A robot-combat team needs a radio-controlled, four-wheeled pushing robot with a wedge for the 12 lb class. It has no powered weapon. It wins by getting its wedge under an opponent and shoving it into the arena wall. Opponents will ram it, climb on it and turn it over, so it must drive and fight either way up.

The team enters a few events a season and needs one robot a year. It repairs the robot itself at a pit table, with hand tools. It has a 75 MHz radio set and chargers for 12 V nickel-cadmium packs, and the robot must work with both. Arena floors are indoor and dry, with raised seams and loose debris.

Event rules ask for three things: drive that stops when the radio signal is lost, a main switch that can be worked without opening the armour, and a power lamp.

The maker is a small machine shop. Nothing may need its own mould or die, and one person assembles the robot.

| Need | Target or limit |
|---|---|
| Quantity | 1 a year |
| Mass, ready to fight | 5.44 kg at most |
| Size, wedge on the floor, flexible aerials aside | within 500 x 300 x 120 mm (transport case) |
| Clearance under the body, either way up, aerials aside | at least 15 mm |
| Top speed | at least 3 m/s |
| Push on the arena floor | at least 35 N |
| Opponent resting on the wedge | 54 N |
| Head-on ram on the front | 1000 N |
| Fight | 3 minutes on one charge |
| Supply | 12 V |
| Change of battery between fights | 15 minutes, one person |

**Design reasoning**

**What the fight asks of the drive**

The robot weighs 5.44 x 9.81 = 53 N. With rubber tyres at a friction of 0.8 it can push 43 N. On 98 mm wheels that takes 43 x 0.049 / 2 = 1.05 N m a side. If the opponent's whole 54 N rides on the robot, the figure doubles to 2.1 N m. A speed of 3 m/s needs about 585 rpm at the wheel.

Cordless drill drives suit this. A 550 motor running free at 27,000 rpm through 36:1 gives 750 rpm, or 3.85 m/s. Each is good for 1.5 N m running, so the 2.1 N m is an overload, for short shoves only. At 75 A it stalls at 75 x 4.2 mN m x 36 x 0.75 = 8.5 N m. The tyres slip long before that, so pushing does not stall the motors, but a jammed wheel can. I size the drive for the stall.

**Two drills, not four**

One drill per wheel would save the chains. But a drill weighs about 0.5 kg, and two more would add 1 kg that the class does not allow. Two chains weigh 0.12 kg. So the front drill drives the right side and the rear drill the left, nose to opposite walls, and a chain links the wheels of each side.

The drills stay in their housings, which already seat motor and gearbox. The handles are sawn off 42 mm from the spindle, and the battery and electronics stand between the stumps. The wheelbase is 184 mm and the track 239.5 mm. Being shorter than it is wide helps the robot skid round.

**A body that fits inside its wheels**

The housings are 51 mm high, so floor and lid stand 53.9 mm apart. With 4.8 mm covers the body is 63.5 mm deep. Centred on 98 mm wheels, it leaves 17.25 mm above and below.

**A wedge that finds the floor by its own weight**

A fixed wedge lifts off the floor with the nose, and points at the ceiling after a flip. A hinged one drops back. I put the hinge at axle height, 49 mm, so the plate reaches the floor either way up, at 20 degrees upright and 29 inverted.

The plate is 203 x 101.6 x 4.8 mm aluminium 6061-T6, about 0.26 kg. Steel of that size would weigh 0.5 kg more. Four ribs carry it on three M6 bolts. Treated as a cantilever from the rib tips, it sees 54 x 57.6 / (203 x 4.8² / 6) = 4 MPa under the opponent.

The 30 degree bevel is on the top face. Inverted, it lies almost flat on the floor. Upright, it makes a lip at 50 degrees up to 7 mm high, which is the price of working both ways.

**Armour that is also the frame**

The plates are clear polycarbonate: 12.7 mm for walls, rails and side plates, 9.5 mm outside and 4.8 mm for the covers. Aluminium of equal weight would be only 5.6 mm thick where this is 12.7, too thin for M5 threads in its edges. Those threads let the plates form a box without brackets.

A ram at the middle of the front wall bends it between the rails: 1000 x 152.3 / 4 = 38 N m. Counting the lug screws' counterbores as cut right through, that gives 43 MPa, against a yield of about 60. A foot under the wall also butts on the floor's edge and passes load into it.

A ram at a corner of the wedge may fall on one outer hinge bolt. Held in the side plate alone, the bolt would press on its thread there with 1000 / (6 x 12.7) x (1 + 6 x 13.3 / 12.7) = 96 MPa, above the plastic's yield. So a 3 mm aluminium bracket on the front wall holds its inner end. The side plate then takes 1000 x 8.45 / 21.75 = 389 N, an average of 5 MPa on the thread. The bracket takes the other 611 N at 611 / (6 x 2.8) = 36 MPa, which is little for aluminium, and butts on the wall.

Frame screw heads sit on flat seats, because cones would wedge the plastic apart. Liquid threadlocker cracks polycarbonate, so patched screws and a lock nut hold the moving joints.

**Wheel blows kept out of the gearboxes**

A wheel on the drill's spindle would pass every side blow into a nylon gear case. Instead each wheel has a 12 mm C45 axle in two flanged bronze bushes, one in the rail and one in the outer plate. Two dowels a side keep the bores in line.

A moulded housing can't be set true to those bores. An Oldham coupling takes up 0.8 mm of offset, and its hardened slider carries the stall. With the jaws upright, the drill lifts straight out.

**A chain inside the side plate**

The 04C chain runs on 12-tooth sprockets in a window of the side plate, with 2.7 mm round it. A stall pulls it with 8.5 / 0.01227 = 693 N, a fifth of the 3.5 kN such chain bears. Sliding axles would tension it but would lose the doweled bores. An acetal shoe presses one run instead, and is set and locked from outside through a slot in the outer plate.

**Power through a stall**

Ten sub-C nickel-cadmium cells give 12 V and suit the team's chargers. At 1.5 N m a side the motors draw about 31 A together, so three minutes take 1.55 Ah of the pack's 2 Ah.

Both motors stalled draw 112 A. Through 56 milliohm, that leaves 12 - 6.3 = 5.7 V on the board. The receiver's regulator needs 5.25 V after a diode, so the margin is thin. A 1640 uF reserve bridges deeper dips: 1640 uF x 6.2 V / 0.1 A = 100 ms. Regulator, diode and reserve aren't in the model yet, and their mass must be added. The 80 A fuse won't save a stalled motor, so a current limit is still to be chosen.

The controllers bear 120 A peaks and stop when the signal does. A hexagon key reaches the main switch through a lid vent. A red lamp on the power board, fed through that switch, shows through the clear lid. The pack has 10 AWG leads and the motors 14 AWG. Every lead but the aerials has a plug, and only the aerials leave the armour.

**Making one**

For one robot a year, the plates are routed from sheet, with edge holes drilled through jigs. Inside corners therefore take a cutter's radius, and most plates are worked from one face. Axles, couplings and sprockets are turned from C45 bar and finished on the mill. Hubs are milled, hinge brackets are cut from aluminium angle, and foam pads are laser-cut. Drills, wheels, chain, bushes, controllers and receiver are bought, and the power board is etched and soldered. Pockets in the rails save 63 g. The side plates end flush with the rear wall, as ears there like those at the hinge would add 36 g. Without either saving the robot would be over its class.

**Assembly and the pit table**

The power board, saddles and drills go on the floor first. Then come partitions, rails, controllers and end walls, and after them axles, chains, side plates, outer plates and wheels. The battery, lid and wedge are last. The hinge brackets follow the wedge's middle bolt, which needs their room to enter.

To change the pack, one person takes out twelve lid screws, draws the lid off over the aerials, parts one plug and lifts the pack, gripping it through notches in the partitions.

**Check against the brief**

- Mass: to be tested. The estimate is 5.42 kg, with 20 g in hand. The missing board parts, second lamp, vent mesh and wedge stops must fit within that, and every repair must be weighed.
- Size: met, 411 x 262 x 98 mm.
- Clearance: met, 17.25 mm both ways.
- Speed: to be tested. It is 3.85 m/s running free, before rolling drag.
- Push: to be tested. It is 43 N at a friction of 0.8; 35 N needs 0.66.
- Opponent on the wedge: met, 4 MPa in the plate against a yield of about 240. The motors' heat when shoving under that load is to be tested.
- Ram: met as a steady load, with 43 MPa in the front wall. At a corner of the wedge, where one outer hinge bolt may take it all, the bolt's thread in the side plate bears an average of 5 MPa. Repeated shock is to be tested.
- Three minutes: to be tested, since cells give less at 31 A.
- 12 V and chargers: met, with ten 1.2 V nickel-cadmium cells.
- Radio: a 75 MHz receiver is provided, but its regulator must still be added to the board.
- Signal loss and switch: provided, to be tested with the wheels raised.
- Power lamp: provided, under the clear lid. The board hides it while the robot lies upside down, so a second lamp must show through the clear floor plate unless the events, not yet asked, allow this.
- Battery change: to be timed.
- Pit repair: hexagon keys, a screwdriver, a spanner and a pin punch undo frame and drive; to be tried.
- Seams and debris: not shown. The wedge's edge can catch a seam, and chips can enter the 8 mm vents. The vents need mesh, with openings for the switch's key and the aerials, and the edge can't be settled until the events give the seams' height.

The wedge has no stop near the floor. It can fold under a lifted nose or lie back on the front wall until a jerk of the drive frees it. This stays open: the frame needs stops just beyond the wedge's two floor positions. Hard blows can still break the drills' gears, whose shock load must be worked out before release. Cadmium cells are restricted in some countries; nickel-metal-hydride cells would fit, but must give 112 A in bursts, be no heavier and have a charger made for them, as the team's could overheat them.

design.py (build123d, millimetres) builds the pieces and their assembly, and ends with product, the parts list, where each made piece names the folder of its shop programs. Its other words: bodies: what moves as one, the first standing still; joins: how the copies of a body hold; joints: a tree, each at 0 in the pose drawn; stops: copies that meet at the end of a range; couples: gears, screws, belts and cables; rolls: how it runs on the floor; cables: drawn only; order: each copy with the way it comes from, and how far; show: about six seconds of the product at work; along: threaded on before the wire is fixed; carries: the load of its use; yearly: how many are made in a year; spec: the ratings, loads, sizes and flows of such a product; drives: what moves each axis. Part 1 of 2:

FILE: design.py
"""A four-wheeled 12 lb pushing robot with a hinged wedge. The wedge points to -x, the robot's right is +y."""
import functools
import math

from build123d import *


# Polycarbonate sheet: 1/2, 3/8, 1/4 and 3/16 in
THICK, MEDIUM, QUARTER, THIN = 12.7, 9.5, 6.35, 4.8

# Threads and their holes
PITCH = {3: 0.5, 4: 0.7, 5: 0.8, 6: 1.0}
CLEAR = {3: 3.4, 4: 4.5, 5: 5.5}
CAP_HEAD, BUTTON_HEAD = {5: 8.5, 6: 10}, {3: 5.7, 4: 7.6, 5: 9.5}
BUTTON_BORE = {3: 6.5, 4: 8.5, 5: 10.5}  # heads sit on flat seats: a cone would craze the polycarbonate
KEY = {2: 1.3, 3: 2, 4: 2.5, 5: 3}
SUNK_HEAD = 2.24  # ISO 10642: head diameter over thread diameter
LEAD_IN = 0.5

# Wheels: casters of the nominal size 4 x 7/8 in
WHEEL_D, WHEEL_W, WHEEL_WEB = 98, 22.2, 9.5
TREAD_R, SIDE_RING_D, RIM_D, DISH_D, DISH_FLOOR_D = 4, 88, 82, 76, 60
WHEEL_SCREW_R, WHEEL_SCREW_SEAT, WHEEL_BORE_CHAMFER = 18, 4, 1
AXLE_Z = WHEEL_D / 2

# Side drive: ISO 04C (no. 25) roller chain, 0.3 longer than the centres ask. One run is straight; the puck presses the other 4.8 inward
CHAIN_PITCH, ROLLER_D, ROLLER_W, CHAIN_PIN_D = 6.35, 3.3, 3.1, 2.3
INNER_LINK_W, CHAIN_W, LINK_H, LINK_T = 4.8, 7.9, 6, 0.75
WHEELBASE, SPROCKET_TEETH = 184, 12
CHAIN_RUN, CHAIN_WRAP, FRONT_LEG, REAR_LEG = 29, 6, 19, 9  # links; one more lies under the puck
AXLE_X, TOOTH_ANGLE = WHEELBASE / 2, 360 / SPROCKET_TEETH
SPROCKET_R = CHAIN_PITCH / 2 / math.sin(math.pi / SPROCKET_TEETH)
CHAIN_PHASE = math.degrees(math.asin((AXLE_X - CHAIN_RUN * CHAIN_PITCH / 2) / SPROCKET_R))
REAR_WRAP = [Vector(AXLE_X, 0) + Vector(0, -SPROCKET_R).rotate(Axis.Z, k * TOOTH_ANGLE - CHAIN_PHASE) for k in range(CHAIN_WRAP + 1)]
LEG_SPAN = 2 * REAR_WRAP[-1].X / CHAIN_PITCH - 1
LEG_SLOPE = math.degrees(math.acos((LEG_SPAN ** 2 + FRONT_LEG ** 2 - REAR_LEG ** 2) / (2 * LEG_SPAN * FRONT_LEG)))
CHAIN_KINK = Vector(-REAR_WRAP[-1].X, REAR_WRAP[-1].Y) + Vector(FRONT_LEG * CHAIN_PITCH, 0).rotate(Axis.Z, -LEG_SLOPE)

# Chassis
BOX_L, BOX_W, SIDE_H = 273, 165, 63.5
BOX_H = SIDE_H - 2 * THIN
WALL_X = BOX_L / 2 - THICK  # inner face of an end wall
RAIL_Y = BOX_W / 2 - THICK  # inner faces of rail, side plate and outer plate
SIDE_Y = BOX_W / 2
OUTER_Y = SIDE_Y + THICK
FLOOR_Z, LID_Z = AXLE_Z - BOX_H / 2, AXLE_Z + BOX_H / 2
HINGE_X, CHEEK_R, CHEEK_SLOPE = 162, 12.7, 25
WINDOW_R = 18  # leaves 2.7 round the chain
OUTER_L, OUTER_TAPER, OUTER_END_H = 241, 20, 38
WALL_SCREW_Z = {-1: 16, 1: 9}  # front and rear
CHEEK_SCREW_Z = {-1: 7, 1: 19}  # front and rear
WALL_SCREW_BORE = 9
WALL_SCREW_SEAT, CHEEK_SEAT, OUTER_SEAT, COVER_SEAT = 6, 10, 6, 2.5  # plastic left under the sunk heads
OUTER_SCREW_PITCH, OUTER_SCREW_Z = 63.5, 23
OUTER_CAP_SCREWS = [(i * OUTER_SCREW_PITCH / 2, j * OUTER_SCREW_Z) for i in (-1, 1) for j in (-1, 1)]
OUTER_SUNK_SCREWS = [(3 * x, z) for x, z in OUTER_CAP_SCREWS]  # sunk to clear the wheels
CHEEK_SCREWS = [(end * (WALL_X + THICK / 2), j * CHEEK_SCREW_Z[end]) for end in (-1, 1) for j in (-1, 1)]
# Two dowels a side pass through rail, side plate and outer plate, and keep the bushes of each axle in line. Their blind holes shut them in
DOWELS, DOWEL_D, DOWEL_L = [(i * 80, -i * 22.5) for i in (-1, 1)], 4, 30
DOWEL_IN_RAIL, DOWEL_IN_OUTER, DOWEL_PLAY = 10.5, 8, 0.02
# Pockets behind the chains keep the robot in its class: from and to
RAIL_POCKETS, POCKET_W, POCKET_DEPTH, POCKET_R = [(-76, -50), (-37, -2), (11, 76)], 24, 9, 7
WALL_FOOT_W = 32  # the front wall's foot butts against the floor's edge under the lug, and takes a ram

# Lid and floor
LID_L = BOX_L - THICK
LID_W = BOX_W - 0.6  # they drop in between the side plates
LID_X = THICK / 2  # they cover the rear wall and end behind the front wall
LID_SCREW_PITCH = 44.5
LID_SCREW_X = [LID_X + (i - 2.5) * LID_SCREW_PITCH for i in range(6)]
LID_SCREWS = [(x, side * (RAIL_Y + THICK / 2)) for side in (1, -1) for x in LID_SCREW_X]
VENT_X, VENT_Y, VENT_RING_R, VENT_D, VENT_COUNT = 32.5, 37, 16, 8, 8

# Partitions of the battery bay
PARTITION_X = (-43.7, 4.7)
TENON_L, TENON_H, TONGUE_L, TONGUE_H, PARTITION_R = 6, 14, 16, 28, 2
MORTISE_L, MORTISE_W, PARTITION_PLAY = 24, 5.3, 0.4
NOTCH_Y, NOTCH_W, NOTCH_H = -1, 56, 20

# Wedge
WEDGE_W, WEDGE_L, WEDGE_T, WEDGE_GAP = 203, 101.6, 4.8, 16
BEVEL_ANGLE, BEVEL_LAND = 30, 0.5
WEDGE_EDGE_BREAK = 0.3  # round both cut ends, where the hand lifts the wedge
RIB_R, RIB_L, RIB_TAPER, RIB_TIP, REBATE_R = 9.5, 60, 22, 1, 3
RIB_SCREW_X = (-23.5, -34.5)
RIB_PLAY, PIVOT_D = 0.6, 6.4
RIB_Y = [side * y for y in (THICK + RIB_PLAY, SIDE_Y - RIB_PLAY - THICK / 2) for side in (1, -1)]
LUG_L, LUG_R, LUG_H = HINGE_X - BOX_L / 2, 9.5, 52
LUG_SCREWS, LUG_SEAT = [(0, j * 8) for j in (-1, 1)], 9.5  # their heads are sunk in the wall
# A bracket beside each outer rib holds the inner end of that rib's bolt, and butts on the front wall
BRACKET_Y, BRACKET_T, BRACKET_W, BRACKET_H, BRACKET_BORE = RAIL_Y - 2 * RIB_PLAY, 3, 20, 20, 6.2
BRACKET_SCREW_AT, BRACKET_SCREW_Z = 12, 5  # in from the bracket's outer face, and off the hinge's height
BRACKET_SCREWS = [(i * (BRACKET_Y - BRACKET_SCREW_AT), j * BRACKET_SCREW_Z) for i in (-1, 1) for j in (-1, 1)]
WEDGE_REACH = WEDGE_GAP + WEDGE_L
WEDGE_DROOP = math.degrees(math.asin(AXLE_Z / math.hypot(WEDGE_REACH, RIB_R)) - math.atan2(RIB_R, WEDGE_REACH))
WEDGE_SWING = WEDGE_DROOP + math.degrees(math.atan2(BOX_H / 2, -LUG_L) - math.asin(RIB_R / math.hypot(LUG_L, BOX_H / 2)))
WEDGE_FALL = 90 - CHEEK_SLOPE - WEDGE_DROOP + math.degrees(math.acos(CHEEK_R / math.hypot(WEDGE_GAP, RIB_R)) - math.atan2(RIB_R, WEDGE_GAP))

# Axles and what they carry; lengths count from the robot's middle plane
AXLE_D, AXLE_PLAY, AXLE_END = 12, 0.03, 122
BUSH_D, BUSH_L, FLANGE_D, FLANGE_T = 18, 12, 24, 3
BUSH_SEAT_D, FLANGE_SEAT_D, FLANGE_PROUD = BUSH_D - 0.04, 24.5, 0.5
IDLE_AXLE_START = SIDE_Y + FLANGE_PROUD - BUSH_L
SPROCKET_L, SPROCKET_HUB_D, SPROCKET_TIP_D, SPROCKET_T = 11, 16.5, 27.6, 2.8
SPROCKET_Y = SIDE_Y + (THICK - SPROCKET_L) / 2
SPROCKET_TEETH_AT, SPROCKET_PIN_AT, SPROCKET_PIN_D, SPROCKET_PIN_L, FIRST_GAP = 4, 7.8, 3, 16, -6
SEAT_R, SEAT_ANGLE = 1.7, 62  # a roller's seat, and half the angle that it spans
TOOTH_RELIEF, TOOTH_RELIEF_H = 0.8, 3  # ISO 606 side relief: both faces of a tooth taper to its tip, and lead the chain on
HUB_Y, HUB_L, HUB_W, HUB_T, HUB_PIN_D = 107, 50, 24, 8, 4
AXLE_PINS = [(SPROCKET_Y + SPROCKET_PIN_AT, SPROCKET_PIN_D), (HUB_Y + HUB_T / 2, HUB_PIN_D)]
WHEEL_Y = HUB_Y + HUB_T + WHEEL_WEB / 2

# Oldham coupling: the slider moves between the jaws one way and on the axle's dog the other, so the drill may stand 0.8 off the axle.
# With its jaws upright, the drill lifts off the slider, which is quenched and tempered
SOCKET_D, JAW_D, JAW_START, JAW_FLOOR, SOCKET_END = 18, 26, 60.5, 63.4, RAIL_Y - 0.8
SLIDER_L, SLIDER_W, SLIDER_T, SLIDER_PLAY, SLIDER_END_PLAY = 18, 14, 5, 0.1, 0.5
SLIDER_Y, SLIDER_WINDOW_L, SLIDER_WINDOW_R = JAW_FLOOR + SLIDER_END_PLAY, 14.4, 1.6
DOG_W, DOG_L = 6, 5.3
DOG_START = SLIDER_Y + SLIDER_T + SLIDER_END_PLAY - DOG_L

# Chain tensioner: an acetal shoe with the run in its channel. The curved lip presses, the fin keeps the two runs apart,
# and the tongue rides in the outer plate's slot, so that the shoe can't turn with its screw
PUCK_SUNK, PUCK_RECESS_W = 2.5, 28  # its back lies in a recess of that plate, so that the clip of the chain's joining link passes it
PUCK_X, PUCK_Z, PUCK_L, PUCK_T, PUCK_BACK = OUTER_SCREW_PITCH / 2, CHAIN_KINK.Y, 24, 12 + PUCK_SUNK, 3.4
LIP_T, LIP_R, FIN_T, FIN_PLAY = 5, 40, 2.5, 0.6
PUCK_TOP, PUCK_BOTTOM = LINK_H / 2 + LIP_T, -LINK_H / 2 - FIN_PLAY - FIN_T
PUCK_TONGUE, PUCK_TONGUE_R, PUCK_TONGUE_H, PUCK_PLAY = (9, 12), 3, 8.5 - PUCK_SUNK, 0.2
PUCK_WASHER = (5.3, 15, 2)  # thick, to bridge the slot
PUCK_SLOT_AT, PUCK_TRAVEL = 4, 12  # takes up 2.4 of chain. A stall pushes the shoe with 90 N (260 at the slot's end); its screw holds 400

# Drill housing: station along the spindle, reach to the drill's top and to its handle, half height
SHELL_ROWS = [(-67, 23, 21, 22), (-52, 26, 26, 24.5), (-37, 27, 34, 25.5), (-22, 27, 43, 25.5),
              (-7, 27, 46, 25.5), (8, 27, 40, 25.5), (23, 26, 32, 24.5), (38, 25, 29, 23)]
SHELL_TAIL, SHELL_NECK, SHELL_NOSE = SHELL_ROWS[0][0], SHELL_ROWS[-1][0], 50
SHELL_WALL, SHELL_FLAT, SHELL_TAIL_R, HANDLE_CUT = 2.5, 3, 7, 42
LABEL_AT, LABEL_SIZE, LABEL_DEPTH = (5, 20), (26, 44), 0.5
AIR_STATIONS, FLOOR_VENT_PITCH = (-52, -15), 11  # cooling air enters at the brushes and leaves by the slots
SHELL_RIBS = (-44, 1, 12, 30)
# The housing's own screw bosses (across, station), blind in the upper half: two at the nose, two at the handle's root, one at the tail
NOSE_BOSSES, HANDLE_BOSSES, TAIL_BOSS = [(-18, 43), (22, 43)], [(27, -22), (27, 14)], (-21.5, -49)
NOSE_BOSS_D, HANDLE_BOSS_D, TAIL_BOSS_D = 9, 11, 8
TAIL_SCREW_D, TAIL_SCREW_L, TAIL_SCREW_SEAT = 2.9, 13, 4
# The tail keeps its case screw. The other four bosses are drilled out and tapped M4, for long screws that come up through the floor:
# at the nose through the saddle, at the handle through spacers that stand in the wells of the old screws' heads
SHELL_BOSSES, SHELL_THREAD_L, DRILL_SPACER = HANDLE_BOSSES + NOSE_BOSSES, 12, (4.3, 8, 20)
SADDLE_L, SADDLE_H, SADDLE_PLAY = 60, 20, 0.02
SADDLE_X = (SHELL_ROWS[-1][2] - SHELL_ROWS[-1][1]) / 2
SADDLE_Y, SADDLE_SCREWS = NOSE_BOSSES[0][1] - MEDIUM / 2, [x - SADDLE_X for x, _ in NOSE_BOSSES]

# Drill motor (550 size) and its two planetary stages
MOTOR_D, MOTOR_BACK, MOTOR_FACE, MOTOR_BOSS_D, MOTOR_SHAFT_D = 36, -55, 2, 13, 3.17
MOTOR_TAG_R, MOTOR_TAG_W, MOTOR_TAG_AT, MOTOR_SCREW_R = 10, 4.8, -60, 12.5
MODULE, SUN_TEETH, PLANET_TEETH, BACKLASH = 0.7, 9, 18, 0.16
RING_TEETH = SUN_TEETH + 2 * PLANET_TEETH
STAGE_RATIO = 1 + RING_TEETH / SUN_TEETH
PLANET_RATIO = -RING_TEETH / PLANET_TEETH
PLANET_R = MODULE * (SUN_TEETH + PLANET_TEETH) / 2
PLANET_ANGLES, PLANET_PIN_D = (0, 120, 240), 3
STAGE_1, STAGE_2, STAGE_PLAY = (7.3, 5), (16, 8), 0.3  # where the planets start, and their width
CARRIER_D, RING_D, RING_END = 28, 36.5, 30.5
CASE_D, CASE_BACK, CASE_FRONT, CASE_NOSE_D = 40, 7, 38.5, 24
EAR_R, EAR_D, EAR_END, EAR_ANGLES = 21.5, 5, 16, (60, 180, 300)
CASE_SCREWS = [Rot(0, 0, a) * Pos(EAR_R, 0, MOTOR_FACE) * Rot(180, 0, 0) for a in EAR_ANGLES]
NOSE_BUSH_D, NOSE_BUSH_L = 16, 18
LOCK_SCREW_R, LOCK_SCREW_L = 16.5, 10
SPINDLE_THREAD, SPINDLE_PITCH = 9.525, 25.4 / 24  # 3/8-24 UNF
SPINDLE_SHOULDER, SPINDLE_END, SOCKET_DRILL_D = 51, 60.5, 8.5
SPINDLE_SCREW_L, SPINDLE_BORE_L = 16, 16  # M5 left-hand: locks the coupling in reverse, as it did the chuck

# Battery: ten sub-C cells in two staggered rows, numbered along their series path. It is changed whole, with its leads and plug
CELL_D, CELL_H, CELL_PITCH, CELL_BUTTON_D, SLEEVE_T = 22.5, 43, 23, 9, 0.2
CELL_ROW_X, CELL_ROW_Y = -29.5, -34.5
CELLS = [(CELL_ROW_X, CELL_ROW_Y + i * CELL_PITCH) for i in range(5)]
CELLS += [(x + CELL_PITCH * math.sin(math.radians(60)), y - CELL_PITCH / 2) for x, y in reversed(CELLS)]
BAR_W, BAR_T, TAB_L, TAB_ANGLES = 10, 0.8, 5, (300, 120)  # copper, 0.05 milliohm a bar; minus tab, plus tab
# Drawn free: the lid squeezes the base pad by 26% and the top pads by 29%, the pack the end pads by 22%
BASE_PAD_T, TOP_PAD_T, END_PAD, DRILL_PAD_T = 4, 9, (22, 33, 16), 10
KEEPER, KEEPER_Y, KEEPER_R = (27, 66), 19, 4  # a clear block under the lid that holds both rows down
BAY_X, PACK_TOP = sum(PARTITION_X) / 2, LID_Z - QUARTER
CELL_Z = PACK_TOP - BAR_T - CELL_H
TOP_PAD_FRONT = [(-41, -22), (-14, -22), (-11, -27), (-33, -43), (-41, -43)]
TOP_PAD_REAR = [(-24, -56), (-1, -35), (2, -37), (2, -52), (-7, -60), (-24, -60)]
FRONT_DRILL_PAD = [(PARTITION_X[0] - THIN / 2, -53), (PARTITION_X[0] - THIN / 2, -30), (-52, -30), (-63, -53)]
REAR_DRILL_PAD = [(WALL_X, -22), (WALL_X, 46), (116, 46), (111, 20), (111, -22)]

# Keyed plugs: thickness, width, pitch of the poles, hole in the board, and the length of each of base, overlap and grip
XT60, XT90, PLUG_GRIP = (8.2, 15.6, 7.2, 4.5, 8), (10.8, 22, 11, 5.5, 11), 0.02
MOTOR_PLUG_AT = [(-34, 4.4 - RAIL_Y), (58, -52)]  # front and rear: each pair hangs in its leads just under the lid, and is lifted out to be parted
MOTOR_PLUG_Z = LID_Z - XT60[1] / 2 - 0.6

# Speed controllers, beside the rails under the vents; their screws come up through the floor
ESC_X, ESC_Y, ESC_L, ESC_H, ESC_T = 33, RAIL_Y - 0.5, 40, 52, 14
ESC_Z = FLOOR_Z + ESC_H / 2
SINK_L, SINK_H, SINK_T, SINK_Z, SINK_FINS = 34, 24, 20, 11.5, 7
ESC_SCREW_X, ESC_THREAD_L = (-14, 14), 9
ESC_MOTOR_TAGS, ESC_SUPPLY_TAG, ESC_TAG_Z, ESC_TAG_L = (22.5, 17.5), 10, -6.5, 4  # boots of its own leads

# Power board and receiver
BOARD_X, BOARD_Y, BOARD_L, BOARD_W, BOARD_T, BOARD_R, SPACER_H = 29.5, 14, 43, 78, 1.6, 2, 4
BOARD_HOLES, BOARD_HOLE_D = [(i * 17.5, j * 35) for i in (-1, 1) for j in (-1, 1)] + [(-3.5, -6)], 4.4
SPACER_D, SPIGOT_D, SPIGOT_H = 6, 4.2, 1.4
BOARD_TOP = FLOOR_Z + SPACER_H + BOARD_T
# The three sockets stand staggered, with 16 or more for a finger on both wide faces of each plug: place, and the way of the minus pole
BATTERY_SOCKET, ESC_SOCKETS = ((-10, -27), 0), {1: ((11, 0), 0), -1: ((11, -28), 180)}
# Main fuse: ISO 8820-5 type SF30 (MIDI), screwed on two terminals
FUSE_AT, FUSE_PITCH, FUSE_BLADE, FUSE_BODY, FUSE_HOLE_D = (-15, 1), 30, (12, 41, 0.7), (12, 16, 8), 5.7
TERMINAL_D, TERMINAL_H, TERMINAL_HOLE_D = 10, 6, 7
SWITCH_AT = (VENT_X + VENT_RING_R * math.sqrt(0.5) - BOARD_X, VENT_Y - VENT_RING_R * math.sqrt(0.5) - BOARD_Y)  # its screw, under a vent
SWITCH_BODY, SWITCH_PITCH, SWITCH_PIN_D = (23, 13.5, 10), 12, 5
RECEIVER_LEAD_AT, LEAD_PITCH = (-11.5, 35.5), 2.54
LAMP_AT, LAMP_HOLE_D = (-4.5, -14), 0.9  # in the open, to be seen through the lid
RECEIVER_X, RECEIVER_Y, RECEIVER, RECEIVER_PAD_T = 29, -40, (36, 28, 14), 2
RECEIVER_TOP = FLOOR_Z + RECEIVER_PAD_T + RECEIVER[2]
SERVO_PLUG, SERVO_PLUG_X, SERVO_PLUG_Y, SERVO_PLUG_SUNK = (7.8, 2.5, 14), 18, (-28.5, -31.5, -34.5), 8

BOTTOM = (Align.CENTER, Align.CENTER, Align.MIN)
TOP = (Align.CENTER, Align.CENTER, Align.MAX)


# ---------------------------------------------------------------- holes

def thread_depths(d, engaged):
    """How deep a blind hole is tapped and drilled for a screw that enters so far."""
    return round(engaged + 1.6 * PITCH[d], 1), round(engaged + 3.4 * PITCH[d], 1)


def blind_thread(d, engaged):
    tapped, drilled = thread_depths(d, engaged)
    Hole(d / 2, tapped)
    Hole((d - PITCH[d]) / 2, drilled)


def countersunk(d):
    CounterSinkHole(CLEAR[d] / 2, SUNK_HEAD * d / 2, counter_sink_angle=90)


def counterbored(d, depth):
    CounterBoreHole(CLEAR[d] / 2, BUTTON_BORE[d] / 2, depth)


def entering(at, outward):
    return Location(Plane(at, z_dir=outward))


# Tapped holes in the plates' edges: mouth, outward direction, thread, length of screw in it
RAIL_THREADS = [((x, j * BOX_H / 2, THICK / 2), (0, j, 0), 4, 12 - COVER_SEAT) for j in (-1, 1) for x in LID_SCREW_X]
RAIL_THREADS += [((end * WALL_X, j * WALL_SCREW_Z[end], THICK / 2), (end, 0, 0), 5, 16 - WALL_SCREW_SEAT) for end in (-1, 1) for j in (-1, 1)]
WALL_THREADS = {end: [((i * BOX_W / 2, j * CHEEK_SCREW_Z[end], THICK / 2), (i, 0, 0), 4, 20 - CHEEK_SEAT) for i in (-1, 1) for j in (-1, 1)] for end in (-1, 1)}
LUG_THREADS = [((LUG_L, z, THICK / 2), (1, 0, 0), 5, 25 - LUG_SEAT) for _, z in LUG_SCREWS]
RIB_THREADS = [((x, WEDGE_T - RIB_R, THICK / 2), (0, -1, 0), 4, 14 - WEDGE_T) for x in RIB_SCREW_X]

# Holes in floor and lid, seen from above
ESC_SCREWS = [(ESC_X + x, side * (ESC_Y - ESC_T / 2)) for side in (1, -1) for x in ESC_SCREW_X]
DRILL_SCREWS = [(side * (x - AXLE_X), side * y) for side in (1, -1) for x, y in SHELL_BOSSES]
FLOOR_VENTS = [(side * (i * FLOOR_VENT_PITCH - AXLE_X), side * at) for side in (1, -1) for at in AIR_STATIONS for i in (-1, 0, 1)]  # under the motors
BOARD_SCREWS = [(BOARD_X + x, BOARD_Y + y) for x, y in BOARD_HOLES]
VENTS = [(VENT_X + VENT_RING_R * math.cos(k * math.tau / VENT_COUNT), side * VENT_Y + VENT_RING_R * math.sin(k * math.tau / VENT_COUNT))
         for side in (1, -1) for k in range(VENT_COUNT)]


def edge_threads(holes):
    for at, outward, d, engaged in holes:
        with Locations(entering(at, outward)):
            blind_thread(d, engaged)


def bush_seats(face):
    """Press seats for both flanged bushes of a plate. The sunk flanges face the sprockets, so that no bush can work out."""
    with Locations((-AXLE_X, 0, face), (AXLE_X, 0, face)):
        Hole(FLANGE_SEAT_D / 2, FLANGE_T - FLANGE_PROUD)
    with Locations((-AXLE_X, 0, face - FLANGE_T + FLANGE_PROUD), (AXLE_X, 0, face - FLANGE_T + FLANGE_PROUD)):
        CounterSinkHole(BUSH_SEAT_D / 2, BUSH_SEAT_D / 2 + LEAD_IN, counter_sink_angle=90)


# ---------------------------------------------------------------- chassis

def rail_pockets():
    with BuildSketch() as pockets:
        for start, end in RAIL_POCKETS:
            with Locations(((start + end) / 2, 0)):
                RectangleRounded(end - start, POCKET_W, POCKET_R)
    return pockets.sketch


def make_rail():
    with BuildPart() as rail:
        Box(2 * WALL_X, BOX_H, THICK, align=BOTTOM)
        bush_seats(THICK)
        with Locations(*[(x, y, THICK) for x, y in DOWELS]):
            Hole(DOWEL_D / 2, DOWEL_IN_RAIL)
        with BuildSketch():
            with Locations(*[(x, 0) for x in PARTITION_X]):
                SlotOverall(MORTISE_L, MORTISE_W, rotation=90)
        extrude(amount=THICK, mode=Mode.SUBTRACT)
        extrude(Pos(0, 0, THICK) * rail_pockets(), -POCKET_DEPTH, mode=Mode.SUBTRACT)
        edge_threads(RAIL_THREADS)
    return rail.part


def wall_screws(end):
    return [(i * (RAIL_Y + THICK / 2), j * WALL_SCREW_Z[end]) for i in (-1, 1) for j in (-1, 1)]


def end_wall(end):
    with BuildPart() as wall:
        Box(BOX_W, BOX_H, THICK, align=BOTTOM)
        with Locations(*[(x, y, THICK) for x, y in wall_screws(end)]):
            CounterBoreHole(CLEAR[5] / 2, WALL_SCREW_BORE / 2, THICK - WALL_SCREW_SEAT)
        edge_threads(WALL_THREADS[end])
    return wall.part


def make_front_wall():
    with BuildPart() as wall:
        add(end_wall(-1))
        with BuildSketch():
            with Locations((0, -BOX_H / 2)):
                RectangleRounded(WALL_FOOT_W, 2 * THIN, 1.5)
        extrude(amount=THICK)
        fillet([e for e in wall.edges().filter_by(Axis.Z) if abs(e.center().Y + BOX_H / 2) < 0.01 and abs(e.center().X) < WALL_FOOT_W], 3)
        with Locations(*[entering((x, y, 0), (0, 0, -1)) for x, y in LUG_SCREWS]):
            counterbored(5, THICK - LUG_SEAT)
        with Locations(*[(x, y, THICK) for x, y in BRACKET_SCREWS]):
            blind_thread(4, 12 - BRACKET_T)
    return wall.part


def make_rear_wall():
    return end_wall(1)


def make_side_plate():
    slope = math.radians(CHEEK_SLOPE)
    nose = (HINGE_X + CHEEK_R * math.sin(slope), CHEEK_R * math.cos(slope))
    shoulder = nose[0] - (SIDE_H / 2 - nose[1]) / math.tan(slope)
    with BuildPart() as plate:
        with BuildSketch():
            with BuildLine():
                Polyline((BOX_L / 2, 0), (BOX_L / 2, SIDE_H / 2), (-shoulder, SIDE_H / 2), (-nose[0], nose[1]))
                mirror(about=Plane.XZ)
                ThreePointArc((-nose[0], nose[1]), (-HINGE_X - CHEEK_R, 0), (-nose[0], -nose[1]))
            make_face()
            SlotCenterToCenter(2 * AXLE_X, 2 * WINDOW_R, mode=Mode.SUBTRACT)
        extrude(amount=THICK)
        with Locations((-HINGE_X, 0)):  # M6
            Hole(6 / 2)
        with Locations(*OUTER_CAP_SCREWS, *OUTER_SUNK_SCREWS):  # M5
            Hole(5 / 2)
        with Locations(*DOWELS):
            Hole((DOWEL_D + DOWEL_PLAY) / 2)
        with Locations(*[(x, y, THICK) for x, y in CHEEK_SCREWS]):
            counterbored(4, THICK - CHEEK_SEAT)
    return plate.part


def puck_slot():
    with BuildSketch() as slot:
        with Locations((PUCK_X, -PUCK_SLOT_AT)):
            RectangleRounded(PUCK_TONGUE[0] + PUCK_PLAY, PUCK_TONGUE[1] + PUCK_TRAVEL, PUCK_TONGUE_R)
    return slot.sketch


def puck_recess():
    with BuildSketch() as recess:
        with Locations((PUCK_X, -PUCK_SLOT_AT - (PUCK_TOP + PUCK_BOTTOM) / 2)):
            RectangleRounded(PUCK_RECESS_W, PUCK_TOP - PUCK_BOTTOM + PUCK_TRAVEL + PUCK_PLAY, PUCK_TONGUE_R)
    return recess.sketch


def make_outer_plate():
    """Its face z = MEDIUM lies against the side plate."""
    with BuildPart() as plate:
        with BuildSketch():
            with BuildLine():
                Polyline((OUTER_L / 2, 0), (OUTER_L / 2, OUTER_END_H / 2), (OUTER_L / 2 - OUTER_TAPER, SIDE_H / 2), (0, SIDE_H / 2))
                mirror(about=Plane.XZ)
                mirror(about=Plane.YZ)
            make_face()
        extrude(amount=MEDIUM)
        extrude(puck_slot(), MEDIUM, mode=Mode.SUBTRACT)
        extrude(Pos(0, 0, MEDIUM) * puck_recess(), -PUCK_SUNK, mode=Mode.SUBTRACT)
        bush_seats(MEDIUM)
        with Locations(*[(x, -y, MEDIUM) for x, y in DOWELS]):
            Hole((DOWEL_D + DOWEL_PLAY) / 2, DOWEL_IN_OUTER)
        with Locations(*OUTER_CAP_SCREWS):
            Hole(CLEAR[5] / 2)
        with Locations(*[entering((x, y, 0), (0, 0, -1)) for x, y in OUTER_SUNK_SCREWS]):
            counterbored(5, MEDIUM - OUTER_SEAT)
    return plate.part


def cover():
    with BuildPart() as plate:
        with Locations((LID_X, 0)):
            Box(LID_L, LID_W, THIN, align=BOTTOM)
        with Locations(*[(x, y, THIN) for x, y in LID_SCREWS]):
            counterbored(4, THIN - COVER_SEAT)
    return plate.part


def make_lid():
    with BuildPart() as lid:
        add(cover())
        with Locations(*VENTS):
            Hole(VENT_D / 2)
    return lid.part


def make_floor():
    """Drawn underside up"""
    with BuildPart() as floor:
        add(cover())
        with Locations(*[(x, -y, THIN) for x, y in DRILL_SCREWS]):
            counterbored(4, THIN - COVER_SEAT)
        with Locations(*[(x, -y) for x, y in FLOOR_VENTS]):
            Hole(VENT_D / 2)
        with Locations(*[(x, -y, THIN) for x, y in BOARD_SCREWS + ESC_SCREWS]):
            counterbored(3, THIN - COVER_SEAT)
    return floor.part


def make_partition():
    with BuildPart() as partition:
        with BuildSketch() as outline:
            Rectangle(2 * (RAIL_Y - TONGUE_L), BOX_H)
            Rectangle(2 * RAIL_Y - PARTITION_PLAY, TONGUE_H)
            Rectangle(2 * (RAIL_Y + TENON_L), TENON_H)
            with Locations((NOTCH_Y, BOX_H / 2)):  # for the battery leads, and the fingers that lift the pack
                Rectangle(NOTCH_W, 2 * NOTCH_H, mode=Mode.SUBTRACT)
            fillet(outline.vertices(), PARTITION_R)
        extrude(amount=THIN)
    return partition.part


def make_battery_keeper():
    with BuildPart() as keeper:
        with BuildSketch():
            RectangleRounded(*KEEPER, KEEPER_R)
        extrude(amount=QUARTER)
    return keeper.part


def shell_section(row, inset=0.0):
    at, top, handle, half = row
    with BuildSketch(Plane.XY.offset(at)) as section:
        with Locations(((handle - top) / 2, 0)):
            RectangleRounded(top + handle - 2 * inset, 2 * (half - inset), half - SHELL_FLAT - inset)
    return section.sketch


def make_drill_saddle():
    """Cradles the drill's neck; +y points to the floor"""
    _, top, handle, half = SHELL_ROWS[-1]
    with BuildPart() as saddle:
        with BuildSketch():
            with Locations((0, (BOX_H - SADDLE_H) / 2)):
                Rectangle(SADDLE_L, SADDLE_H)
            RectangleRounded(top + handle + 2 * SADDLE_PLAY, 2 * (half + SADDLE_PLAY), half - SHELL_FLAT + SADDLE_PLAY, mode=Mode.SUBTRACT)
        extrude(amount=MEDIUM)
        with Locations(*[entering((x, BOX_H / 2, MEDIUM / 2), (0, 1, 0)) for x in SADDLE_SCREWS]):
            Hole(CLEAR[4] / 2)
    return saddle.part


# ---------------------------------------------------------------- wedge

def make_hinge_lug():
    flank = math.atan2(LUG_H / 2, LUG_L) + math.acos(LUG_R / math.hypot(LUG_L, LUG_H / 2))
    nose = (LUG_R * math.cos(flank), LUG_R * math.sin(flank))
    with BuildPart() as lug:
        with BuildSketch():
            with BuildLine():
                Polyline(nose, (LUG_L, LUG_H / 2), (LUG_L, -LUG_H / 2), (nose[0], -nose[1]))
                ThreePointArc(nose, (-LUG_R, 0), (nose[0], -nose[1]))
            make_face()
        extrude(amount=THICK)
        with Locations((0, 0, THICK)):
            CounterSinkHole(PIVOT_D / 2, PIVOT_D / 2 + LEAD_IN, counter_sink_angle=90)
        edge_threads(LUG_THREADS)
    return lug.part


def make_hinge_bracket():
    """Cut from aluminium angle. The hinge lies over x = 0; the face z = 0 is beside the rib."""
    corner = (Align.MAX, Align.CENTER, Align.MAX)
    with BuildPart() as bracket:
        with Locations((LUG_L, 0, 0)):
            Box(LUG_L + LUG_R, BRACKET_H, BRACKET_T, align=corner)
            Box(BRACKET_T, BRACKET_H, BRACKET_W, align=corner)
        fillet(bracket.edges().filter_by(Axis.Z).group_by(Axis.X)[0], 6)
        Hole(BRACKET_BORE / 2)
        with Locations(*[entering((LUG_L, j * BRACKET_SCREW_Z, -BRACKET_SCREW_AT), (1, 0, 0)) for j in (-1, 1)]):
            Hole(CLEAR[4] / 2)
    return bracket.part


def make_rib():
    seat, step = WEDGE_T - RIB_R, REBATE_R - WEDGE_GAP
    with BuildPart() as rib:
        with BuildSketch() as outline:
            with BuildLine():
                Polyline((0, RIB_R), (RIB_TAPER - RIB_L, RIB_R), (-RIB_L, seat + RIB_TIP), (-RIB_L, seat), (step, seat), (step, -RIB_R), (0, -RIB_R))
                ThreePointArc((0, -RIB_R), (RIB_R, 0), (0, RIB_R))
            make_face()
            fillet(outline.vertices().sort_by_distance((step, seat))[0], REBATE_R)
        extrude(amount=THICK)
        with Locations((0, 0, THICK)):
            CounterSinkHole(PIVOT_D / 2, PIVOT_D / 2 + LEAD_IN, counter_sink_angle=90)
        edge_threads(RIB_THREADS)
    return rib.part


def make_wedge_plate():
    """The hinge lies over x = 0; z = 0 is the underside."""
    bevel = (WEDGE_T - BEVEL_LAND) / math.tan(math.radians(BEVEL_ANGLE))
    with BuildPart() as plate:
        with BuildSketch(Plane.XZ):
            with BuildLine():
                Polyline((-WEDGE_REACH, 0), (-WEDGE_GAP, 0), (-WEDGE_GAP, WEDGE_T), (bevel - WEDGE_REACH, WEDGE_T), (-WEDGE_REACH, BEVEL_LAND), close=True)
            make_face()
        extrude(amount=WEDGE_W / 2, both=True)
        chamfer(plate.faces().filter_by(Axis.Y).edges(), WEDGE_EDGE_BREAK)
        with Locations(*[entering((x, y, 0), (0, 0, -1)) for y in RIB_Y for x in RIB_SCREW_X]):
            countersunk(4)
    return plate.part


# ---------------------------------------------------------------- axles, chains and wheels

def cross_hole(at, d):
    with Locations(entering((0, 0, at), (0, 1, 0))):
        Hole(d / 2)


def axle_shaft(start):
    """f7 shaft for the sintered bushes, with the holes for the sprocket's and the hub's pins."""
    with BuildPart() as shaft:
        with Locations((0, 0, start)):
            Cylinder((AXLE_D - AXLE_PLAY) / 2, AXLE_END - start, align=BOTTOM)
        chamfer(shaft.edges().filter_by(GeomType.CIRCLE), LEAD_IN)
        for at, d in AXLE_PINS:
            cross_hole(at, d)
    return shaft.part


def make_idle_axle():
    return axle_shaft(IDLE_AXLE_START)


def make_driven_axle():
    with BuildPart() as axle:
        add(axle_shaft(DOG_START))
        with BuildSketch(Plane.XZ):  # flats of the dog, with their lead-in
            with BuildLine():
                Polyline((DOG_W / 2 - LEAD_IN, DOG_START), (DOG_W / 2, DOG_START + LEAD_IN), (DOG_W / 2, DOG_START + DOG_L),
                         (AXLE_D, DOG_START + DOG_L), (AXLE_D, DOG_START), close=True)
            make_face()
            mirror(about=Plane.YZ)
        extrude(amount=AXLE_D, both=True, mode=Mode.SUBTRACT)
    return axle.part


def make_spindle_coupling():
    jaw = (SLIDER_L + SLIDER_PLAY) / 2
    with BuildPart() as coupling:
        with Locations((0, 0, SOCKET_END)):
            Cylinder(SOCKET_D / 2, SOCKET_END - SPINDLE_SHOULDER, align=TOP)
            Cylinder(JAW_D / 2, SOCKET_END - JAW_START, align=TOP)
        chamfer(coupling.edges().sort_by(Axis.Z)[0], LEAD_IN)
        with BuildSketch(Plane.XZ):  # room between the jaws, with its lead-in
            with BuildLine():
                Polyline((0, JAW_FLOOR), (jaw, JAW_FLOOR), (jaw, SOCKET_END - LEAD_IN), (jaw + LEAD_IN, SOCKET_END), (0, SOCKET_END))
                mirror(about=Plane.YZ)
            make_face()
        extrude(amount=JAW_D, both=True, mode=Mode.SUBTRACT)
        with Locations((0, 0, JAW_FLOOR)):  # 3/8-24 UNF for the drill's spindle, and the seat of its left-hand screw
            CounterSinkHole(SPINDLE_THREAD / 2, SUNK_HEAD * 5 / 2, counter_sink_angle=90)
    return coupling.part


def make_coupling_slider():
    with BuildPart() as slider:
        with BuildSketch():
            RectangleRounded(SLIDER_W, SLIDER_L, 1)
            RectangleRounded(DOG_W + SLIDER_PLAY, SLIDER_WINDOW_L, SLIDER_WINDOW_R, mode=Mode.SUBTRACT)
        extrude(amount=SLIDER_T)
    return slider.part


def tooth_gap():
    """Where a roller's seat ends, and where its straight flank leaves the blank, for the gap on +x."""
    a = math.radians(SEAT_ANGLE)
    seat_end = Vector(SPROCKET_R - SEAT_R * math.cos(a), SEAT_R * math.sin(a))
    return seat_end, seat_end + Vector(math.sin(a), math.cos(a)) * 2 * SEAT_R


def make_sprocket():
    seat_end, flank_end = tooth_gap()
    tip, face = SPROCKET_TIP_D / 2, SPROCKET_T / 2
    with BuildPart() as sprocket:
        with BuildSketch(Plane.XZ.shift_origin((0, 0, SPROCKET_TEETH_AT))):
            with BuildLine():
                Polyline((0, 0), (0, face), (tip - TOOTH_RELIEF_H, face), (tip, face - TOOTH_RELIEF), (tip, 0))
                mirror(about=Plane.XZ)
            make_face()
        revolve(axis=Axis.Z)
        with BuildSketch(mode=Mode.PRIVATE) as gap:  # for ISO 04C rollers
            with BuildLine():
                ThreePointArc(seat_end, (SPROCKET_R - SEAT_R, 0), (seat_end.X, -seat_end.Y))
                Polyline(seat_end, flank_end, (flank_end.X, -flank_end.Y), (seat_end.X, -seat_end.Y))
            make_face()
        with BuildSketch():
            with PolarLocations(0, SPROCKET_TEETH, start_angle=FIRST_GAP):
                add(gap.sketch)
        extrude(amount=SPROCKET_L, mode=Mode.SUBTRACT)
        Cylinder(SPROCKET_HUB_D / 2, SPROCKET_L, align=BOTTOM)
        with Locations((0, 0, SPROCKET_L), entering((0, 0, 0), (0, 0, -1))):
            CounterSinkHole(AXLE_D / 2, AXLE_D / 2 + LEAD_IN, counter_sink_angle=90)
        cross_hole(SPROCKET_PIN_AT, SPROCKET_PIN_D)
    return sprocket.part


def straight(start, end, links):
    return [start + (end - start) * (k / links) for k in range(links)]


def chain_links():
    """The place of each link, from the middle between the sprockets."""
    front_wrap = [Vector(-p.X, p.Y) for p in reversed(REAR_WRAP)]
    rear_kink = CHAIN_KINK + Vector(CHAIN_PITCH, 0)
    pins = REAR_WRAP[:-1] + straight(REAR_WRAP[-1], rear_kink, REAR_LEG) + [rear_kink] + straight(CHAIN_KINK, front_wrap[0], FRONT_LEG)
    pins += front_wrap[:-1] + straight(front_wrap[-1], REAR_WRAP[0], CHAIN_RUN)
    return [Location((p + q) / 2, (0, 0, math.degrees(math.atan2(q.Y - p.Y, q.X - p.X)))) for p, q in zip(pins, pins[1:] + pins[:1])]


def make_chain():
    with BuildPart() as inner:
        with BuildSketch(Plane.XY.offset(ROLLER_W / 2), Plane.XY.offset(-INNER_LINK_W / 2)):
            SlotCenterToCenter(CHAIN_PITCH, LINK_H)
        extrude(amount=(INNER_LINK_W - ROLLER_W) / 2)
        with GridLocations(CHAIN_PITCH, 0, 2, 1):
            Cylinder(ROLLER_D / 2, ROLLER_W)
            Hole(CHAIN_PIN_D / 2 + 0.04)
    with BuildPart() as outer:
        with BuildSketch(Plane.XY.offset(INNER_LINK_W / 2 + 0.05), Plane.XY.offset(-INNER_LINK_W / 2 - 0.05 - LINK_T)):
            SlotCenterToCenter(CHAIN_PITCH, LINK_H)
        extrude(amount=LINK_T)
        with GridLocations(CHAIN_PITCH, 0, 2, 1):
            Cylinder(CHAIN_PIN_D / 2, CHAIN_W)
    return Part([(outer if k % 2 else inner).part.solid().moved(place) for k, place in enumerate(chain_links())])


def puck_outline():
    with BuildSketch() as outline:
        with Locations((0, (PUCK_TOP + PUCK_BOTTOM) / 2)):
            RectangleRounded(PUCK_L, PUCK_TOP - PUCK_BOTTOM, 1)
    return outline.sketch


def puck_channel():
    """The room for the chain, between the fin and the curved lip; it runs out past both ends."""
    end, floor = PUCK_L / 2 + 4, -LINK_H / 2 - FIN_PLAY
    mouth = LINK_H / 2 + LIP_R - math.sqrt(LIP_R ** 2 - end ** 2)
    with BuildSketch() as channel:
        with BuildLine():
            Polyline((-end, mouth), (-end, floor), (end, floor), (end, mouth))
            ThreePointArc((end, mouth), (0, LINK_H / 2), (-end, mouth))
        make_face()
    return channel.sketch


def make_tension_puck():
    """Its face z = 0 lies on the floor of the outer plate's recess."""
    with BuildPart() as puck:
        extrude(puck_outline(), PUCK_T, dir=(0, 0, -1))
        extrude(Pos(0, 0, -PUCK_BACK) * puck_channel(), PUCK_T, dir=(0, 0, -1), mode=Mode.SUBTRACT)
        with BuildSketch():
            RectangleRounded(*PUCK_TONGUE, PUCK_TONGUE_R)
        extrude(amount=PUCK_TONGUE_H)
        Hole(5 / 2)  # M5
    return puck.part


def make_hub():
    with BuildPart() as hub:
        with BuildSketch():
            SlotOverall(HUB_L, HUB_W)
        extrude(amount=HUB_T)
        with Locations((0, 0, HUB_T), entering((0, 0, 0), (0, 0, -1))):
            CounterSinkHole(AXLE_D / 2, AXLE_D / 2 + LEAD_IN, counter_sink_angle=90)
        with GridLocations(2 * WHEEL_SCREW_R, 0, 2, 1):  # M5
            Hole(5 / 2)
        cross_hole(HUB_T / 2, HUB_PIN_D)
    return hub.part


def make_wheel_core():
    lip = WHEEL_W / 2
    with BuildPart() as core:
        with BuildSketch(Plane.XZ) as section:
            with BuildLine():
                Polyline((0, 0), (0, WHEEL_WEB / 2), (DISH_FLOOR_D / 2, WHEEL_WEB / 2), (DISH_D / 2, lip), (RIM_D / 2, lip), (RIM_D / 2, 0))
                mirror(about=Plane.XZ)
            make_face()
            fillet([v for v in section.vertices() if abs(v.X - DISH_FLOOR_D / 2) < 0.01], 8)
            fillet([v for v in section.vertices() if abs(v.X - DISH_D / 2) < 0.01], 2)
        revolve(axis=Axis.Z)
        with Locations((0, 0, WHEEL_WEB / 2)):
            CounterSinkHole(AXLE_D / 2 + 0.05, AXLE_D / 2 + WHEEL_BORE_CHAMFER, counter_sink_angle=90)
        with Locations((-WHEEL_SCREW_R, 0, WHEEL_WEB / 2), (WHEEL_SCREW_R, 0, WHEEL_WEB / 2)):
            CounterBoreHole(CLEAR[5] / 2, WALL_SCREW_BORE / 2, WHEEL_WEB - WHEEL_SCREW_SEAT)
    return core.part


def make_tyre():
    with BuildPart() as tyre:
        with BuildSketch(Plane.XZ) as section:
            with Locations(((WHEEL_D + RIM_D) / 4, 0)):
                Rectangle((WHEEL_D - RIM_D) / 2, WHEEL_W - 1)
            fillet(section.vertices().group_by(Axis.X)[-1], TREAD_R)
            with Locations(*[(SIDE_RING_D / 2, j * WHEEL_W / 2) for j in (-1, 1)]):  # moulded ring in each side wall
                Circle(1, mode=Mode.SUBTRACT)
        revolve(axis=Axis.Z)
    return tyre.part


def make_bush():
    """Flanged sintered bush 12 x 18 x 12; the flange stands on z = 0."""
    with BuildPart() as bush:
        Cylinder(BUSH_D / 2, BUSH_L - FLANGE_T, align=TOP)
        Cylinder(FLANGE_D / 2, FLANGE_T, align=BOTTOM)
        Hole(AXLE_D / 2)
        rims = bush.edges().filter_by(GeomType.CIRCLE).group_by(Axis.Z)
        chamfer(rims[0] + rims[-1], 0.4)
    return bush.part


# ---------------------------------------------------------------- the drill: spindle along +z, handle stump toward +x, floor toward +y

def shell_body(inset):
    rows = [(SHELL_TAIL + inset, *SHELL_ROWS[0][1:]), *SHELL_ROWS[1:]]
    with BuildPart() as body:
        loft([shell_section(row, inset) for row in rows])
        fillet(body.faces().sort_by(Axis.Z)[0].edges(), SHELL_TAIL_R - inset)
        extrude(shell_section(rows[-1], inset), SHELL_NOSE - inset - SHELL_NECK)
    return body.part


def ears():
    return PolarLocations(EAR_R, len(EAR_ANGLES), start_angle=EAR_ANGLES[0])


def on_bosses(bosses, below=0.0):
    return Locations(*[entering((x, below, at), (0, 1, 0)) for x, at in bosses])


@functools.cache
def drill_shell():
    with BuildPart() as room:
        add(shell_body(SHELL_WALL))
        with Locations(*[(0, 0, at) for at in SHELL_RIBS]):
            Box(4 * HANDLE_CUT, BOX_H, 2, mode=Mode.SUBTRACT)
        for bosses, d in ((NOSE_BOSSES, NOSE_BOSS_D), (HANDLE_BOSSES, HANDLE_BOSS_D), ([TAIL_BOSS], TAIL_BOSS_D)):
            with on_bosses(bosses):
                Cylinder(d / 2, BOX_H, mode=Mode.SUBTRACT)
    with BuildPart() as label_recess:
        with BuildSketch(Plane.XZ):
            with Locations(LABEL_AT):
                RectangleRounded(*LABEL_SIZE, 5)
        extrude(amount=BOX_H / 2, both=True)
        add(shell_body(LABEL_DEPTH), mode=Mode.SUBTRACT)
    with BuildPart() as shell:
        add(shell_body(0))
        fillet(shell.faces().sort_by(Axis.Z)[-1].edges(), 1.5)
        add([label_recess.part, room.part], mode=Mode.SUBTRACT)
        split(bisect_by=Plane.YZ.offset(HANDLE_CUT), keep=Keep.BOTTOM)
        with Locations((0, 0, MOTOR_BACK)):  # seats of motor, gear case and its nose
            Cylinder(MOTOR_D / 2 + 0.05, CASE_BACK - MOTOR_BACK, align=BOTTOM, mode=Mode.SUBTRACT)
        with Locations((0, 0, MOTOR_FACE + 0.5)):
            Cylinder(CASE_D / 2 + 0.05, CASE_FRONT - MOTOR_FACE - 0.4, align=BOTTOM, mode=Mode.SUBTRACT)
            Cylinder(CASE_NOSE_D / 2 + 0.05, SHELL_NOSE, align=BOTTOM, mode=Mode.SUBTRACT)
        with BuildSketch(Plane.XY.offset(CASE_BACK)):  # the ears key the gear case against turning
            with ears():
                Rectangle(EAR_D + 0.2, EAR_D + 0.2)
            with Locations((EAR_R / 2, 0)):
                Rectangle(EAR_D + 0.2, 2 * EAR_R * math.sin(math.radians(EAR_ANGLES[0])))
        extrude(amount=EAR_END - CASE_BACK, mode=Mode.SUBTRACT)
        with BuildSketch(Plane.XZ):
            with Locations(*[(5 * k, AIR_STATIONS[1] - 4 * k) for k in (-1, 0, 1)]):  # cooling slots
                SlotOverall(14, 2, rotation=-15)
            with Locations((28, -4)):  # window of the reversing slide
                RectangleRounded(8, 14, 2)
        extrude(amount=BOX_H / 2, both=True, mode=Mode.SUBTRACT)
        with BuildSketch(Plane.XZ):  # air inlet under the brushes
            with Locations((0, AIR_STATIONS[0])):
                SlotOverall(30, VENT_D)
        extrude(amount=-BOX_H / 2, mode=Mode.SUBTRACT)
        with BuildSketch(Plane.XY.offset(SHELL_TAIL)):  # and in the tail
            with GridLocations(7, 0, 3, 1):
                SlotOverall(24, 4, rotation=90)
        extrude(amount=SHELL_WALL, mode=Mode.SUBTRACT)
        with Locations(*[entering((0, j * MOTOR_TAG_R, MOTOR_TAG_AT), (-1, 0, 0)) for j in (-1, 1)]):  # for the motor leads
            Cylinder(2.5, HANDLE_CUT, align=TOP, mode=Mode.SUBTRACT)
    return shell.part


def make_drill_upper_shell():
    with BuildPart() as half:
        add(drill_shell())
        split(bisect_by=Plane.XZ, keep=Keep.TOP)
        with on_bosses(SHELL_BOSSES):
            Hole(4 / 2, SHELL_THREAD_L)
        with on_bosses([TAIL_BOSS]):
            Hole(0.4 * TAIL_SCREW_D, TAIL_SCREW_L - TAIL_SCREW_SEAT + 2)
    return half.part


def make_drill_lower_shell():
    with BuildPart() as half:
        add(drill_shell())
        split(bisect_by=Plane.XZ, keep=Keep.BOTTOM)
        with on_bosses(NOSE_BOSSES, BOX_H / 2):
            Hole(CLEAR[4] / 2, BOX_H)
        with on_bosses(HANDLE_BOSSES, BOX_H / 2):
            CounterBoreHole(CLEAR[4] / 2, DRILL_SPACER[1] / 2 + 0.2, DRILL_SPACER[2], BOX_H)
        with on_bosses([TAIL_BOSS], BOX_H / 2):
            CounterBoreHole(TAIL_SCREW_D / 2 + 0.15, TAIL_BOSS_D / 2 - 1, BOX_H / 2 - TAIL_SCREW_SEAT, BOX_H)
    return half.part

def make_motor_can():
    length = MOTOR_FACE - MOTOR_BACK
    with BuildPart() as can:
        with Locations((0, 0, MOTOR_BACK + length / 2)):
            Cylinder(MOTOR_D / 2, length)
            Cylinder(MOTOR_BOSS_D / 2, length + 8)  # bearing bosses
            Cylinder(MOTOR_D / 2 - 1.2, length - 4, mode=Mode.SUBTRACT)
        with BuildSketch(Plane.XY.offset(-38)):  # flux ring and two magnets
            Circle(MOTOR_D / 2 + 1.2)
            Circle(13, mode=Mode.SUBTRACT)
            Rectangle(8, MOTOR_D - 3, mode=Mode.SUBTRACT)
        extrude(amount=33)
        with Locations((0, 0, MOTOR_BACK + 6)):  # vents at the brushes
            Box(MOTOR_D, 12, 4, mode=Mode.SUBTRACT)
        with Locations((0, -MOTOR_TAG_R, MOTOR_BACK), (0, MOTOR_TAG_R, MOTOR_BACK)):  # solder tags
            Box(MOTOR_TAG_W, 0.6, 7, align=TOP)
        with Locations((0, 0, MOTOR_FACE - 4.5)):  # outlets of the fan
            Box(12, MOTOR_D, 3.5, mode=Mode.SUBTRACT)
        with Locations((-MOTOR_SCREW_R, 0, MOTOR_FACE), (MOTOR_SCREW_R, 0, MOTOR_FACE)):  # M3
            Hole(3 / 2, 2)
        Hole(MOTOR_SHAFT_D / 2 + 0.03)
    return can.part


def make_motor_capacitor():
    """A ceramic disc across the brushes, with a leg on each solder tag"""
    with BuildPart() as capacitor:
        with Locations((-12, 0, MOTOR_TAG_AT)):
            Cylinder(4, 2.5)
        for j in (-1, 1):
            with BuildLine(Plane.XY.offset(MOTOR_TAG_AT)) as leg:
                FilletPolyline((-MOTOR_TAG_W / 2, j * MOTOR_TAG_R), (-12, j * MOTOR_TAG_R), (-12, j * 3), radius=2)
            with BuildSketch(Plane(leg.line @ 0, z_dir=leg.line % 0)):
                Circle(0.3)
            sweep()
    return capacitor.part


def gear_outline(teeth, addendum, dedendum, thinner, turn=0.0):
    """Corners of a 20 degree involute gear with a tooth on +x."""
    pitch_r, pressure = MODULE * teeth / 2, math.radians(20)
    base_r = pitch_r * math.cos(pressure)

    def half_tooth(r):
        roll = math.acos(min(base_r / r, 1))
        return (math.pi * MODULE / 2 - thinner) / (2 * pitch_r) + math.tan(pressure) - pressure - math.tan(roll) + roll

    radii = (pitch_r - dedendum * MODULE, pitch_r, pitch_r + addendum * MODULE)
    tooth = [(r, -half_tooth(r)) for r in radii] + [(r, half_tooth(r)) for r in reversed(radii)]
    return [(r * math.cos(a + (k + turn) * math.tau / teeth), r * math.sin(a + (k + turn) * math.tau / teeth)) for k in range(teeth) for r, a in tooth]


def spur_gear(teeth, start, width, turn=0.0):
    with BuildPart() as gear:
        with BuildSketch(Plane.XY.offset(start)):
            Polygon(*gear_outline(teeth, 0.8, 1.25, BACKLASH, turn), align=None)
        extrude(amount=width)
    return gear.part


def make_motor_armature():
    with BuildPart() as armature:
        with Locations((0, 0, MOTOR_BACK - 5)):
            Cylinder(MOTOR_SHAFT_D / 2, STAGE_1[0] - MOTOR_BACK + 5, align=BOTTOM)
        with Locations((0, 0, MOTOR_BACK + 2.2)):  # commutator
            Cylinder(4.5, 16, align=BOTTOM)
        with BuildSketch(Plane.XY.offset(-37)):  # three-pole stack
            Circle(12.5)
            with PolarLocations(11, 3):
                Rectangle(6, 2.5, mode=Mode.SUBTRACT)
        extrude(amount=31)
        add(spur_gear(SUN_TEETH, *STAGE_1, turn=0.5))
    return armature.part


def make_gearbox_back_plate():
    with BuildPart() as plate:
        with BuildSketch(Plane.XY.offset(MOTOR_FACE)):
            Circle(CASE_D / 2)
            with ears():
                Circle(EAR_D / 2)
            Circle(MOTOR_BOSS_D / 2, mode=Mode.SUBTRACT)
        extrude(amount=CASE_BACK - MOTOR_FACE)
        with Locations((-MOTOR_SCREW_R, 0, CASE_BACK), (MOTOR_SCREW_R, 0, CASE_BACK)):
            countersunk(3)
        with Locations(*CASE_SCREWS):
            CounterSinkHole(1.1, SUNK_HEAD, counter_sink_angle=90)
    return plate.part


def make_gear_case():
    with BuildPart() as case:
        with BuildSketch(Plane.XY.offset(CASE_BACK)):
            with ears():
                Circle(EAR_D / 2)
        extrude(amount=EAR_END - CASE_BACK)
        with Locations((0, 0, CASE_BACK)):
            Cylinder(CASE_D / 2, CASE_FRONT - CASE_BACK, align=BOTTOM)
            Cylinder(CASE_NOSE_D / 2, SPINDLE_SHOULDER - STAGE_PLAY - CASE_BACK, align=BOTTOM)
            Hole(RING_D / 2, RING_END - CASE_BACK)
            Hole(AXLE_D / 2 + 0.5)
        with Locations((0, 0, SPINDLE_SHOULDER - STAGE_PLAY)):
            Hole(NOSE_BUSH_D / 2, NOSE_BUSH_L)
        with Locations(*CASE_SCREWS):  # M2
            Hole(2 / 2, 13)
        with Locations((-LOCK_SCREW_R, 0, CASE_FRONT), (LOCK_SCREW_R, 0, CASE_FRONT)):  # M4, in place of two clutch balls
            Hole(4 / 2, CASE_FRONT - RING_END)
    return case.part


def make_ring_gear():
    with BuildPart() as ring:
        with BuildSketch(Plane.XY.offset(CASE_BACK)):
            Circle(RING_D / 2)
            Polygon(*gear_outline(RING_TEETH, 1.1, 0.7, -BACKLASH), align=None, mode=Mode.SUBTRACT)
        extrude(amount=RING_END - CASE_BACK)
        with Locations((0, 0, RING_END)):
            with PolarLocations(LOCK_SCREW_R, 6):  # gaps between the clutch's bumps
                Box(6, 4.1, RING_END - CASE_FRONT + LOCK_SCREW_L + 0.5, align=TOP, mode=Mode.SUBTRACT)
    return ring.part


def planet(stage):
    with BuildPart() as gear:
        add(spur_gear(PLANET_TEETH, *stage))
        Hole(PLANET_PIN_D / 2 + 0.03)
    return gear.part


def make_first_planet():
    return planet(STAGE_1)


def make_second_planet():
    return planet(STAGE_2)


def carrier(stage, end):
    start, width = stage
    with BuildPart() as disc:
        with Locations((0, 0, end)):
            Cylinder(CARRIER_D / 2, end - start - width - STAGE_PLAY, align=TOP)
            with PolarLocations(PLANET_R, len(PLANET_ANGLES)):
                Cylinder(PLANET_PIN_D / 2, end - start, align=TOP)
    return disc.part


def make_first_carrier():
    with BuildPart() as first:
        add(carrier(STAGE_1, STAGE_2[0] - STAGE_PLAY))
        add(spur_gear(SUN_TEETH, STAGE_2[0] - STAGE_PLAY, STAGE_2[1] + STAGE_PLAY, turn=0.5))
    return first.part


def make_drill_spindle():
    with BuildPart() as spindle:
        add(carrier(STAGE_2, RING_END - STAGE_PLAY))
        with Locations((0, 0, SPINDLE_SHOULDER)):
            Cylinder(AXLE_D / 2, SPINDLE_SHOULDER - RING_END + STAGE_PLAY, align=TOP)
            Cylinder(SPINDLE_THREAD / 2, SPINDLE_END - SPINDLE_SHOULDER, align=BOTTOM)  # 3/8-24 UNF
        chamfer(spindle.edges().sort_by(Axis.Z)[-1], LEAD_IN)
        with Locations((0, 0, SPINDLE_END)):  # M5 left-hand
            CounterSinkHole(5 / 2, 5 / 2 + LEAD_IN, SPINDLE_BORE_L, 90)
    return spindle.part


# ---------------------------------------------------------------- battery and electronics

def make_cell():
    """Sub-C, with its button toward +z."""
    with BuildPart() as cell:
        Cylinder(CELL_BUTTON_D / 2, CELL_H)
        with Locations((0, 0, -CELL_H / 2)):
            Cylinder(CELL_D / 2 - SLEEVE_T, CELL_H - 1, align=BOTTOM)
    return cell.part


def make_cell_sleeve():
    with BuildPart() as sleeve:
        with Locations((0, 0, -CELL_H / 2)):
            Cylinder(CELL_D / 2, CELL_H - 1 + 2 * SLEEVE_T, align=BOTTOM)
            Cylinder(CELL_D / 2 - SLEEVE_T, CELL_H - 1, align=BOTTOM, mode=Mode.SUBTRACT)
        Hole(CELL_D / 2 - 4)
    return sleeve.part


def strap(length):
    with BuildPart() as strip:
        with BuildSketch():
            with Locations((length / 2, 0)):
                SlotCenterToCenter(length, BAR_W)
        extrude(amount=BAR_T)
    return strip.part


def make_cell_bar():
    return strap(CELL_PITCH)


def make_cell_tab():
    """Carries a lead, and stays over its own cell."""
    return strap(TAB_L)


def make_fuse():
    """Its blade lies on z = 0."""
    with BuildPart() as fuse:
        Box(*FUSE_BLADE, align=BOTTOM)
        fillet(fuse.edges().filter_by(Axis.Z), 3)
        with GridLocations(0, FUSE_PITCH, 1, 2):
            Hole(FUSE_HOLE_D / 2)
        with Locations((0, 0, FUSE_BLADE[2] / 2)):
            Box(*FUSE_BODY)
    return fuse.part


def make_fuse_holder():
    """One terminal of the two; its spigot is soldered into the board, whose top is z = 0."""
    with BuildPart() as terminal:
        Cylinder(TERMINAL_D / 2, TERMINAL_H, align=BOTTOM)
        Cylinder(TERMINAL_HOLE_D / 2 - 0.1, SPIGOT_H, align=TOP)
        Hole(5 / 2)  # M5
    return terminal.part
